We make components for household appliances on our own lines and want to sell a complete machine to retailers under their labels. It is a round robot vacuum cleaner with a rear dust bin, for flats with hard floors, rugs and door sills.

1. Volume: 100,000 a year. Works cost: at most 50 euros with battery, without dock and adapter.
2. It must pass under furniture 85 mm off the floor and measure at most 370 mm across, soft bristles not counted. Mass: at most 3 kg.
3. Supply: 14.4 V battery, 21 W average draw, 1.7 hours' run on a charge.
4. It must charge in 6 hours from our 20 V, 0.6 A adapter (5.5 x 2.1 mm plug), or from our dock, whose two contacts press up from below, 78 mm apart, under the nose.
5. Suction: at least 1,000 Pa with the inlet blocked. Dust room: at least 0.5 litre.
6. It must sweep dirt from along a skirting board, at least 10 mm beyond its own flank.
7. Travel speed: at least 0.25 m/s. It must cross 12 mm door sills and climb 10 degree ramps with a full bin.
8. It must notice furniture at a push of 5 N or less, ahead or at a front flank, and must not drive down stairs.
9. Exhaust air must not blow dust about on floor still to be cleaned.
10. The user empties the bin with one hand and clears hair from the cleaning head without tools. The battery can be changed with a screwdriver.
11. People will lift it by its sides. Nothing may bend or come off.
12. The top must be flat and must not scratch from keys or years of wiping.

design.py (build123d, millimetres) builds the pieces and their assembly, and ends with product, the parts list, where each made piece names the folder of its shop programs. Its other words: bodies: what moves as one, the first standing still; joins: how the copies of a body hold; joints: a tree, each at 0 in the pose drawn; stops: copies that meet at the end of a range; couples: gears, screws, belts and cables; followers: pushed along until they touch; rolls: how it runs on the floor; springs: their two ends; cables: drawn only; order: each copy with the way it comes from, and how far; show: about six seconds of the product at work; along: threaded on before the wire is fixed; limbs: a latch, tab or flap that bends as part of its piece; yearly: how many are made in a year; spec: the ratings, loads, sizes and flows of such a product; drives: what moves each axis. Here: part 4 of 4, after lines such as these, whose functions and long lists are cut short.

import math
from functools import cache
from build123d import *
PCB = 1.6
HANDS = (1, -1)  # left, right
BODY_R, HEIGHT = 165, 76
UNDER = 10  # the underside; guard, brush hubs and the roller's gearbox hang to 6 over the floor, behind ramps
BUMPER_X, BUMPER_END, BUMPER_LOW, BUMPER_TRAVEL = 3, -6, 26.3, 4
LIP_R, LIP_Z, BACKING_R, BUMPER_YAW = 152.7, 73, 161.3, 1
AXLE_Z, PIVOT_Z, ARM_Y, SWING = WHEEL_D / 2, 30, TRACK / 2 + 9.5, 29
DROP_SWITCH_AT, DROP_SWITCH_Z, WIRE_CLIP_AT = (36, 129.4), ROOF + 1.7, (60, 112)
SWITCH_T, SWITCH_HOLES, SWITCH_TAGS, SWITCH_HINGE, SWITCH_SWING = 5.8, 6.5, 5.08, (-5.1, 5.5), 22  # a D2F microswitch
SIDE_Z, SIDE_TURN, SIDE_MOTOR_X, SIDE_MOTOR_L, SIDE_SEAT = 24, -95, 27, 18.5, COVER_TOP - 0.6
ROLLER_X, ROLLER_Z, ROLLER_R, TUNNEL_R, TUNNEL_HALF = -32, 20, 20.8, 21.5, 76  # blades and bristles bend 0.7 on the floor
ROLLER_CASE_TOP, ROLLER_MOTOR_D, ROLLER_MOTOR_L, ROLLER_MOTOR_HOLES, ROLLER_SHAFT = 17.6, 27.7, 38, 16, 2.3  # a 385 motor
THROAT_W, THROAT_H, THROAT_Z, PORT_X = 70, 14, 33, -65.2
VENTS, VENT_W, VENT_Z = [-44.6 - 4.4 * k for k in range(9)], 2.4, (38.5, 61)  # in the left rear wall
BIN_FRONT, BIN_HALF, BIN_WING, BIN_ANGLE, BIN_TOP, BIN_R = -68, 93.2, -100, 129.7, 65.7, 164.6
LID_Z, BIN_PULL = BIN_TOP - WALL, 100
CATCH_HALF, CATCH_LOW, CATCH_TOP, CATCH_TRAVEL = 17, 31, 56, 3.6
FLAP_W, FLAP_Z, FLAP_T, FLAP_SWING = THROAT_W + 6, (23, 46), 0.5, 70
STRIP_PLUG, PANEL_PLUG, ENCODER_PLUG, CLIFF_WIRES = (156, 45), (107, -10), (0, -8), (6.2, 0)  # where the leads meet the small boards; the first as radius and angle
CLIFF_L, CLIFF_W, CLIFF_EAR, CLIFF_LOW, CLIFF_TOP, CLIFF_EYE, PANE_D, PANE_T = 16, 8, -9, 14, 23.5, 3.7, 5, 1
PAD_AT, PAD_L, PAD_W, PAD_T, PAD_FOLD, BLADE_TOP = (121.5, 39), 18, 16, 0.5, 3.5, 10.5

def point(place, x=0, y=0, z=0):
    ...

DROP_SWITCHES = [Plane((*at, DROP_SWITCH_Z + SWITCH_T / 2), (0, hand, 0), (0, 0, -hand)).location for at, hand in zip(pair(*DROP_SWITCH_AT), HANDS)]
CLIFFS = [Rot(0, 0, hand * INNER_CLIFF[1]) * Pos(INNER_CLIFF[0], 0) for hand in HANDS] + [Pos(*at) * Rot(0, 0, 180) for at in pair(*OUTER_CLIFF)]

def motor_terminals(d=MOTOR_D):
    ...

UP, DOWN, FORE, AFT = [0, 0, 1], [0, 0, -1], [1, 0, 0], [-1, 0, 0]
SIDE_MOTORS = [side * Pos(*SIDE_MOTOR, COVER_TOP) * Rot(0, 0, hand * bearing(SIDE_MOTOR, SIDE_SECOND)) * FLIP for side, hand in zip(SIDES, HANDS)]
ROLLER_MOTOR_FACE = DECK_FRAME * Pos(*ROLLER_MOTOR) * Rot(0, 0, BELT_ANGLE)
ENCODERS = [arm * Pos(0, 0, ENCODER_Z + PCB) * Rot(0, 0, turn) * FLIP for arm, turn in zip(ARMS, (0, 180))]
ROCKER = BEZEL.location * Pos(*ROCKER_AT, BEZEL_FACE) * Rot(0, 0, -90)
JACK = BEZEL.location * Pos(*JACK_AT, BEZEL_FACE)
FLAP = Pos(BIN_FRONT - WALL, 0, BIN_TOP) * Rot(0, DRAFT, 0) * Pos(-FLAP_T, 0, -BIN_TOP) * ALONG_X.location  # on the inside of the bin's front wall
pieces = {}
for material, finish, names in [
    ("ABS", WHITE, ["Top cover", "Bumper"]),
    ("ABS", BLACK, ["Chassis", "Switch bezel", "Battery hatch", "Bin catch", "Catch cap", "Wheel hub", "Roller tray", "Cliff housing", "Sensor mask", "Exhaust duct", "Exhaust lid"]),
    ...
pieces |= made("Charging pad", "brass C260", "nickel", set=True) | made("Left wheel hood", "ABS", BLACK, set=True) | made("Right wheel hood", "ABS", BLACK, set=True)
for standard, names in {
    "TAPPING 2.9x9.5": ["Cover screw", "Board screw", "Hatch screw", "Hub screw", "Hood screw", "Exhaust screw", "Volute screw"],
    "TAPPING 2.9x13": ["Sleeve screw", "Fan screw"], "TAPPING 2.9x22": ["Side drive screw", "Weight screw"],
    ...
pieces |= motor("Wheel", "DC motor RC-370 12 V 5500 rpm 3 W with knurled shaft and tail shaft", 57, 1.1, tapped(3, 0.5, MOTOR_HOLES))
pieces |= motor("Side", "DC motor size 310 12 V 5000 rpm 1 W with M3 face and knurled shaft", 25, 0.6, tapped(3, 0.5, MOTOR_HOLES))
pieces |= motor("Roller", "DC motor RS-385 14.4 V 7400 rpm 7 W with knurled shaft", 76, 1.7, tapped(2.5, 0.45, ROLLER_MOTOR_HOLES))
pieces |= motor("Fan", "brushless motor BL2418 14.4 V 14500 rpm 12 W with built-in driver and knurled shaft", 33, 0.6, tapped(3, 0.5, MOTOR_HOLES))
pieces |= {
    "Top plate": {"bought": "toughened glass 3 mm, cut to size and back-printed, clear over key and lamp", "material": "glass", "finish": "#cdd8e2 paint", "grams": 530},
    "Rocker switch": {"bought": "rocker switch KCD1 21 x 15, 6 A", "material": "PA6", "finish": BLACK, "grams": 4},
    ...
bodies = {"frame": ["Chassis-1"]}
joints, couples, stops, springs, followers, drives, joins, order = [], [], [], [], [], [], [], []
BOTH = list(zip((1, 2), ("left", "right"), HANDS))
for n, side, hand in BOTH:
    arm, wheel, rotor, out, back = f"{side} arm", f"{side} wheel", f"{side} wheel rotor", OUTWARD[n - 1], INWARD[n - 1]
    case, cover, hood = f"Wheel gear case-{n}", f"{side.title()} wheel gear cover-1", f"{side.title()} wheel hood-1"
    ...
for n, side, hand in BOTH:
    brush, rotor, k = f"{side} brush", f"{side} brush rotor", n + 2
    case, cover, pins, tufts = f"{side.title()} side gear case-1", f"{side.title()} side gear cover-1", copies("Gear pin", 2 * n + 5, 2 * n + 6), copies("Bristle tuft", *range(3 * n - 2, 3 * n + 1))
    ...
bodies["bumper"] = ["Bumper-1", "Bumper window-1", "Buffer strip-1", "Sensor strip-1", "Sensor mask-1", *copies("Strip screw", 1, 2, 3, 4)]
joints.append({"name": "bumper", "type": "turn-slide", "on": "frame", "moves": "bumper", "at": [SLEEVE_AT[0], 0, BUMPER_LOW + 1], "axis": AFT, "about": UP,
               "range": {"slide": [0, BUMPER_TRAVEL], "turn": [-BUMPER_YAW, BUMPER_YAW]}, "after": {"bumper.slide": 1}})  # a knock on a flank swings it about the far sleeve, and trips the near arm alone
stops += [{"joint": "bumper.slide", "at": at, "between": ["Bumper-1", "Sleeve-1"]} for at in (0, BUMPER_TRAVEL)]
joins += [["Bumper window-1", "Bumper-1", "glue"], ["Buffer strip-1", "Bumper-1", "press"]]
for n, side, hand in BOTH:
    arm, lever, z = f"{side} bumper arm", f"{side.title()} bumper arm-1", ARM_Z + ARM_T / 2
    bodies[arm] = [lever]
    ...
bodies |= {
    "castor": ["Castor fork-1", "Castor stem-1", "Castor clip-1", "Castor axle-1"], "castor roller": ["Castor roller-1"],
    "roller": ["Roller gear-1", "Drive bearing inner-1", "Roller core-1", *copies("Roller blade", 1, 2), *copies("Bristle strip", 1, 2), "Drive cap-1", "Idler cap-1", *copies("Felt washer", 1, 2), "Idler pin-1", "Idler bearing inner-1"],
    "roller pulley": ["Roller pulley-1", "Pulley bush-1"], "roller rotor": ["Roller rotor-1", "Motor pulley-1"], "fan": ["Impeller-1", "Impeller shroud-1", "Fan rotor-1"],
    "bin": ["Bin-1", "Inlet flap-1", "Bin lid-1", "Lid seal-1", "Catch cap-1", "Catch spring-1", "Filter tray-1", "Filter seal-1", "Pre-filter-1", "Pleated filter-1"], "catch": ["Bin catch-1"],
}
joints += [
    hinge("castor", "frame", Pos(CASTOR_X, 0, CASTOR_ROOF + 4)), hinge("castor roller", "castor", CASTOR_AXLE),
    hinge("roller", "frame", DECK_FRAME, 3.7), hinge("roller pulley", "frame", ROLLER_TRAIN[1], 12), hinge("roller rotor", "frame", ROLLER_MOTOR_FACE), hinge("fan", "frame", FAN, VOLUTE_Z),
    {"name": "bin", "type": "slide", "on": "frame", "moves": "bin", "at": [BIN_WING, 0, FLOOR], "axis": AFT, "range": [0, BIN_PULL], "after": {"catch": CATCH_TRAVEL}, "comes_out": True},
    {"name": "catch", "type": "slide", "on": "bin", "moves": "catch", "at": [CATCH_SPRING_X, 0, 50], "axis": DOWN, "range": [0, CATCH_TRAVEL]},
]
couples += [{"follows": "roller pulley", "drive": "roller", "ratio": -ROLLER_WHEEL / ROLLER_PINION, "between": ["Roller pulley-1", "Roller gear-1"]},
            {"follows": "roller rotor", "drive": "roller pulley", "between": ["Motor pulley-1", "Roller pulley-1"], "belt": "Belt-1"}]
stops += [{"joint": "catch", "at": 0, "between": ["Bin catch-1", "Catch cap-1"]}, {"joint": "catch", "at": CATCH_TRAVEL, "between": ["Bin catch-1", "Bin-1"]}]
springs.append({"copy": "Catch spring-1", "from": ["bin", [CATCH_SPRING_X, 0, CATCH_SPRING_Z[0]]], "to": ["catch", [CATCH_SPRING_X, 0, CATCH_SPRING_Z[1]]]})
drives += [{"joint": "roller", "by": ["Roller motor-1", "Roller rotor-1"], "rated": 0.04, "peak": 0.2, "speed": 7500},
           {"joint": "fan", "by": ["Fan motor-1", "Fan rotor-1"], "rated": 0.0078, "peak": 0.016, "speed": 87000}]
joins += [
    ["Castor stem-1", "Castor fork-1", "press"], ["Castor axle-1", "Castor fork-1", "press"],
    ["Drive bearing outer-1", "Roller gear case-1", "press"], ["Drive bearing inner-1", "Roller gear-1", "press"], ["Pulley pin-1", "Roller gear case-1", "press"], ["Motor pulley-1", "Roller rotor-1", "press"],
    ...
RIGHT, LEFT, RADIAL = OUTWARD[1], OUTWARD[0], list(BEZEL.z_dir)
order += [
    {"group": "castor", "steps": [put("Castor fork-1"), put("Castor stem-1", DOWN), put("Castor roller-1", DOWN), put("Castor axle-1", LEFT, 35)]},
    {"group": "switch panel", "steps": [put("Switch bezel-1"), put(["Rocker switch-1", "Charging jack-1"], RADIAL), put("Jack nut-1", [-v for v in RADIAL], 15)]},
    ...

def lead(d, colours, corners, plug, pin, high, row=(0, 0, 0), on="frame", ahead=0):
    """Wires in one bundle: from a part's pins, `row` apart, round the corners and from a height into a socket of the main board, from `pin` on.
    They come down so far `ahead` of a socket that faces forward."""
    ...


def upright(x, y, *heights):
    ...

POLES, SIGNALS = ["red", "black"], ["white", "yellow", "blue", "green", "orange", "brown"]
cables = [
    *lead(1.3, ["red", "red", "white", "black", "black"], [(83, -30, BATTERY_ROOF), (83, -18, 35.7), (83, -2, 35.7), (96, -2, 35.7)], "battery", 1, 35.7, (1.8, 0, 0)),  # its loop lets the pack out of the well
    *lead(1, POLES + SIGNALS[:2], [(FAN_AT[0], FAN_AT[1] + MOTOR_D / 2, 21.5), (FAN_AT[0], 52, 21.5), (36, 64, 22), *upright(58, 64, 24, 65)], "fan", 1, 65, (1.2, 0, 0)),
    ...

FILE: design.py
for k, (colour, side) in enumerate(zip(POLES, HANDS)):
    step = 2.2 * k
    x, y, z = point(ROLLER_MOTOR_FACE, *motor_terminals(ROLLER_MOTOR_D)[k], -ROLLER_MOTOR_L - 3)
    pad_x, pad_y = PAD_AT[0] - PAD_L / 2 + PAD_T / 2, side * PAD_AT[1]
    cables += lead(1.3, [colour] * 2, [point(ROCKER, -side * 3.5, 0, -17.1), point(ROCKER, -side * 3.5, 0, -26 - 5 * k), (-50 - 3 * k, -88 + 3 * k, 54), (26 - 3 * k, -84 + 3 * k, 54), (48 - 3 * k, -61 + 4 * k, 66.5)],
                   "rocker", 2 * k + 1, 66.5, tuple(ROCKER.y_axis.direction * 1.4))
    cables += lead(1.2, [colour], [point(JACK, -1, side * 1.6, -13), point(JACK, -1, side * 1.6, -18), (-44 - step, -93 + step, 54), (30 - step, -89 + step, 54), (54 - step, -50 + step, 61)], "jack", 2 * k + 1, 62)
    cables += lead(1.2, [colour], [(x, y, z), (x, -28 + step, z), (30.5 + step, -28 + step, z), (30.5 + step, -43 + step, 39 + step), (59.5 - step, -43 + step, 39 + step), (59.5 - step, -26 + step, 62)], "roller", k + 1, 62)
    cables += lead(1.2, [colour], [*upright(pad_x, pad_y, UNDER + BLADE_TOP, 43), *upright(115.5, side * 57.5, 44, 59)], "pads", 3 - 2 * k, 59)
for n, side, hand in BOTH:
    mirrored = lambda *corners: [(x, hand * y, z) for x, y, z in corners]
    cables += lead(0.9, ["orange", "brown", "red", "blue", "black"], [point(ENCODERS[n - 1], *ENCODER_PLUG, z) for z in (PCB, 16)] + mirrored((60, 73, 66)), f"{side} wheel", 1, 66, (-1.5 * hand, 0, 0), f"{side} arm")
    for name, k, low, way in (("inner", n - 1, 29.4, upright(144.5, 22, 29.4, 59)), ("outer", n + 1, 46, [(112, 90, 47), (116, 68, 62)])):
        start = upright(*point(CLIFFS[k], *CLIFF_WIRES)[:2], CLIFF_TOP + PCB, low)
        cables += lead(0.8, ["red", "white", "black"], start + mirrored(*way), f"{side} {name} cliff", 1, way[-1][2], tuple(CLIFFS[k].y_axis.direction * -3.6))
    for k, at in enumerate(motor_terminals()[::hand]):
        tag, lane = point(DROP_SWITCHES[0], (k - 1) * SWITCH_TAGS, -4.4, -0.45), WIRE_CLIP_AT[1] - 0.7 + 1.4 * k
        (x, y, z), high = point(SIDE_MOTORS[n - 1], *at, -SIDE_MOTOR_L - 3), 69 if hand < 0 and k == 0 else 67
        cables += lead(1.2, [POLES[k]], upright(x, y, z, high), f"{side} brush", k + 1, high)
        cables += lead(1, [("yellow", "black")[k]], mirrored(tag, (tag[0], tag[1] - 2.5, 64.5), (WIRE_CLIP_AT[0] - 9 + 1.5 * k, lane, 54.5), (WIRE_CLIP_AT[0] + 7 + 2 * k, lane, 54.5), (78 + 2 * k, 72, 61.5)), f"{side} drop", k + 1, 61.5)

FLAP_ROOT = THROAT_Z + THROAT_H / 2 + 0.5
product = {
    "name": "Robot vacuum cleaner",
    "yearly": 100000,
    "pieces": pieces, "bodies": bodies, "joins": joins, "joints": joints, "stops": stops, "couples": couples, "followers": followers, "springs": springs, "drives": drives, "cables": cables, "order": order,
    "rolls": {"along": FORE, "wheels": [["left wheel", "Tyre-1"], ["right wheel", "Tyre-2"], ["castor roller", "Castor roller-1"]]},
    "limbs": [{"name": "flap", "of": "Inlet flap-1", "box": [[-FLAP_W, FLAP_Z[0] - 1, -1], [FLAP_W, FLAP_ROOT, 2]], "at": point(FLAP, 0, FLAP_ROOT, FLAP_T / 2), "axis": LEFT, "range": [0, FLAP_SWING]}],
    "show": [
        {"move": {"flap": FLAP_SWING, "roll": 300, "left brush": -720, "right brush": 720, "roller": -1440, "fan": 3600}, "seconds": 2.2, "steady": True},
        {"move": {"bumper.slide": BUMPER_TRAVEL}, "seconds": 0.3},
        {"move": {"bumper.slide": 0, "roll": 150, "castor": 180, "left brush": -1080, "right brush": 1080, "roller": -2160, "fan": 5400}, "seconds": 1.2},
        {"move": {"bumper.slide": 1, "bumper.turn": BUMPER_YAW}, "seconds": 0.3},
        {"move": {"bumper.slide": 0, "bumper.turn": 0, "flap": 0}, "seconds": 0.3},
        {"move": {"catch": CATCH_TRAVEL}, "seconds": 0.4},
        {"move": {"bin": 70}, "seconds": 1},
        {"move": {"bin": 0}, "seconds": 0.8},
        {"move": {"catch": 0}, "seconds": 0.3},
        {"move": {"left arm": SWING, "right arm": SWING}, "seconds": 0.5},
        {"move": {"left arm": 0, "right arm": 0}, "seconds": 0.5},
    ],
    "spec": {"size": [None, None, HEIGHT], "grams": 2700, "volts": 14.4, "watts": 21, "run_hours": 1.7,
             "flows": [{"of": "air", "in": [ROLLER_X - 14, 0, UNDER - 1], "out": [BIN_WING, 0, THROAT_Z], "open": {"flap": FLAP_SWING}, "bore": 6},  # from the floor into the bin
                       {"of": "air", "in": [BIN_WING, 0, LID_Z - 4], "out": [VENTS[4], round(math.sqrt((BODY_R - 1.5) ** 2 - VENTS[4] ** 2), 1), sum(VENT_Z) / 2], "bore": 2}]},  # from the filters through the fan to the vents
}
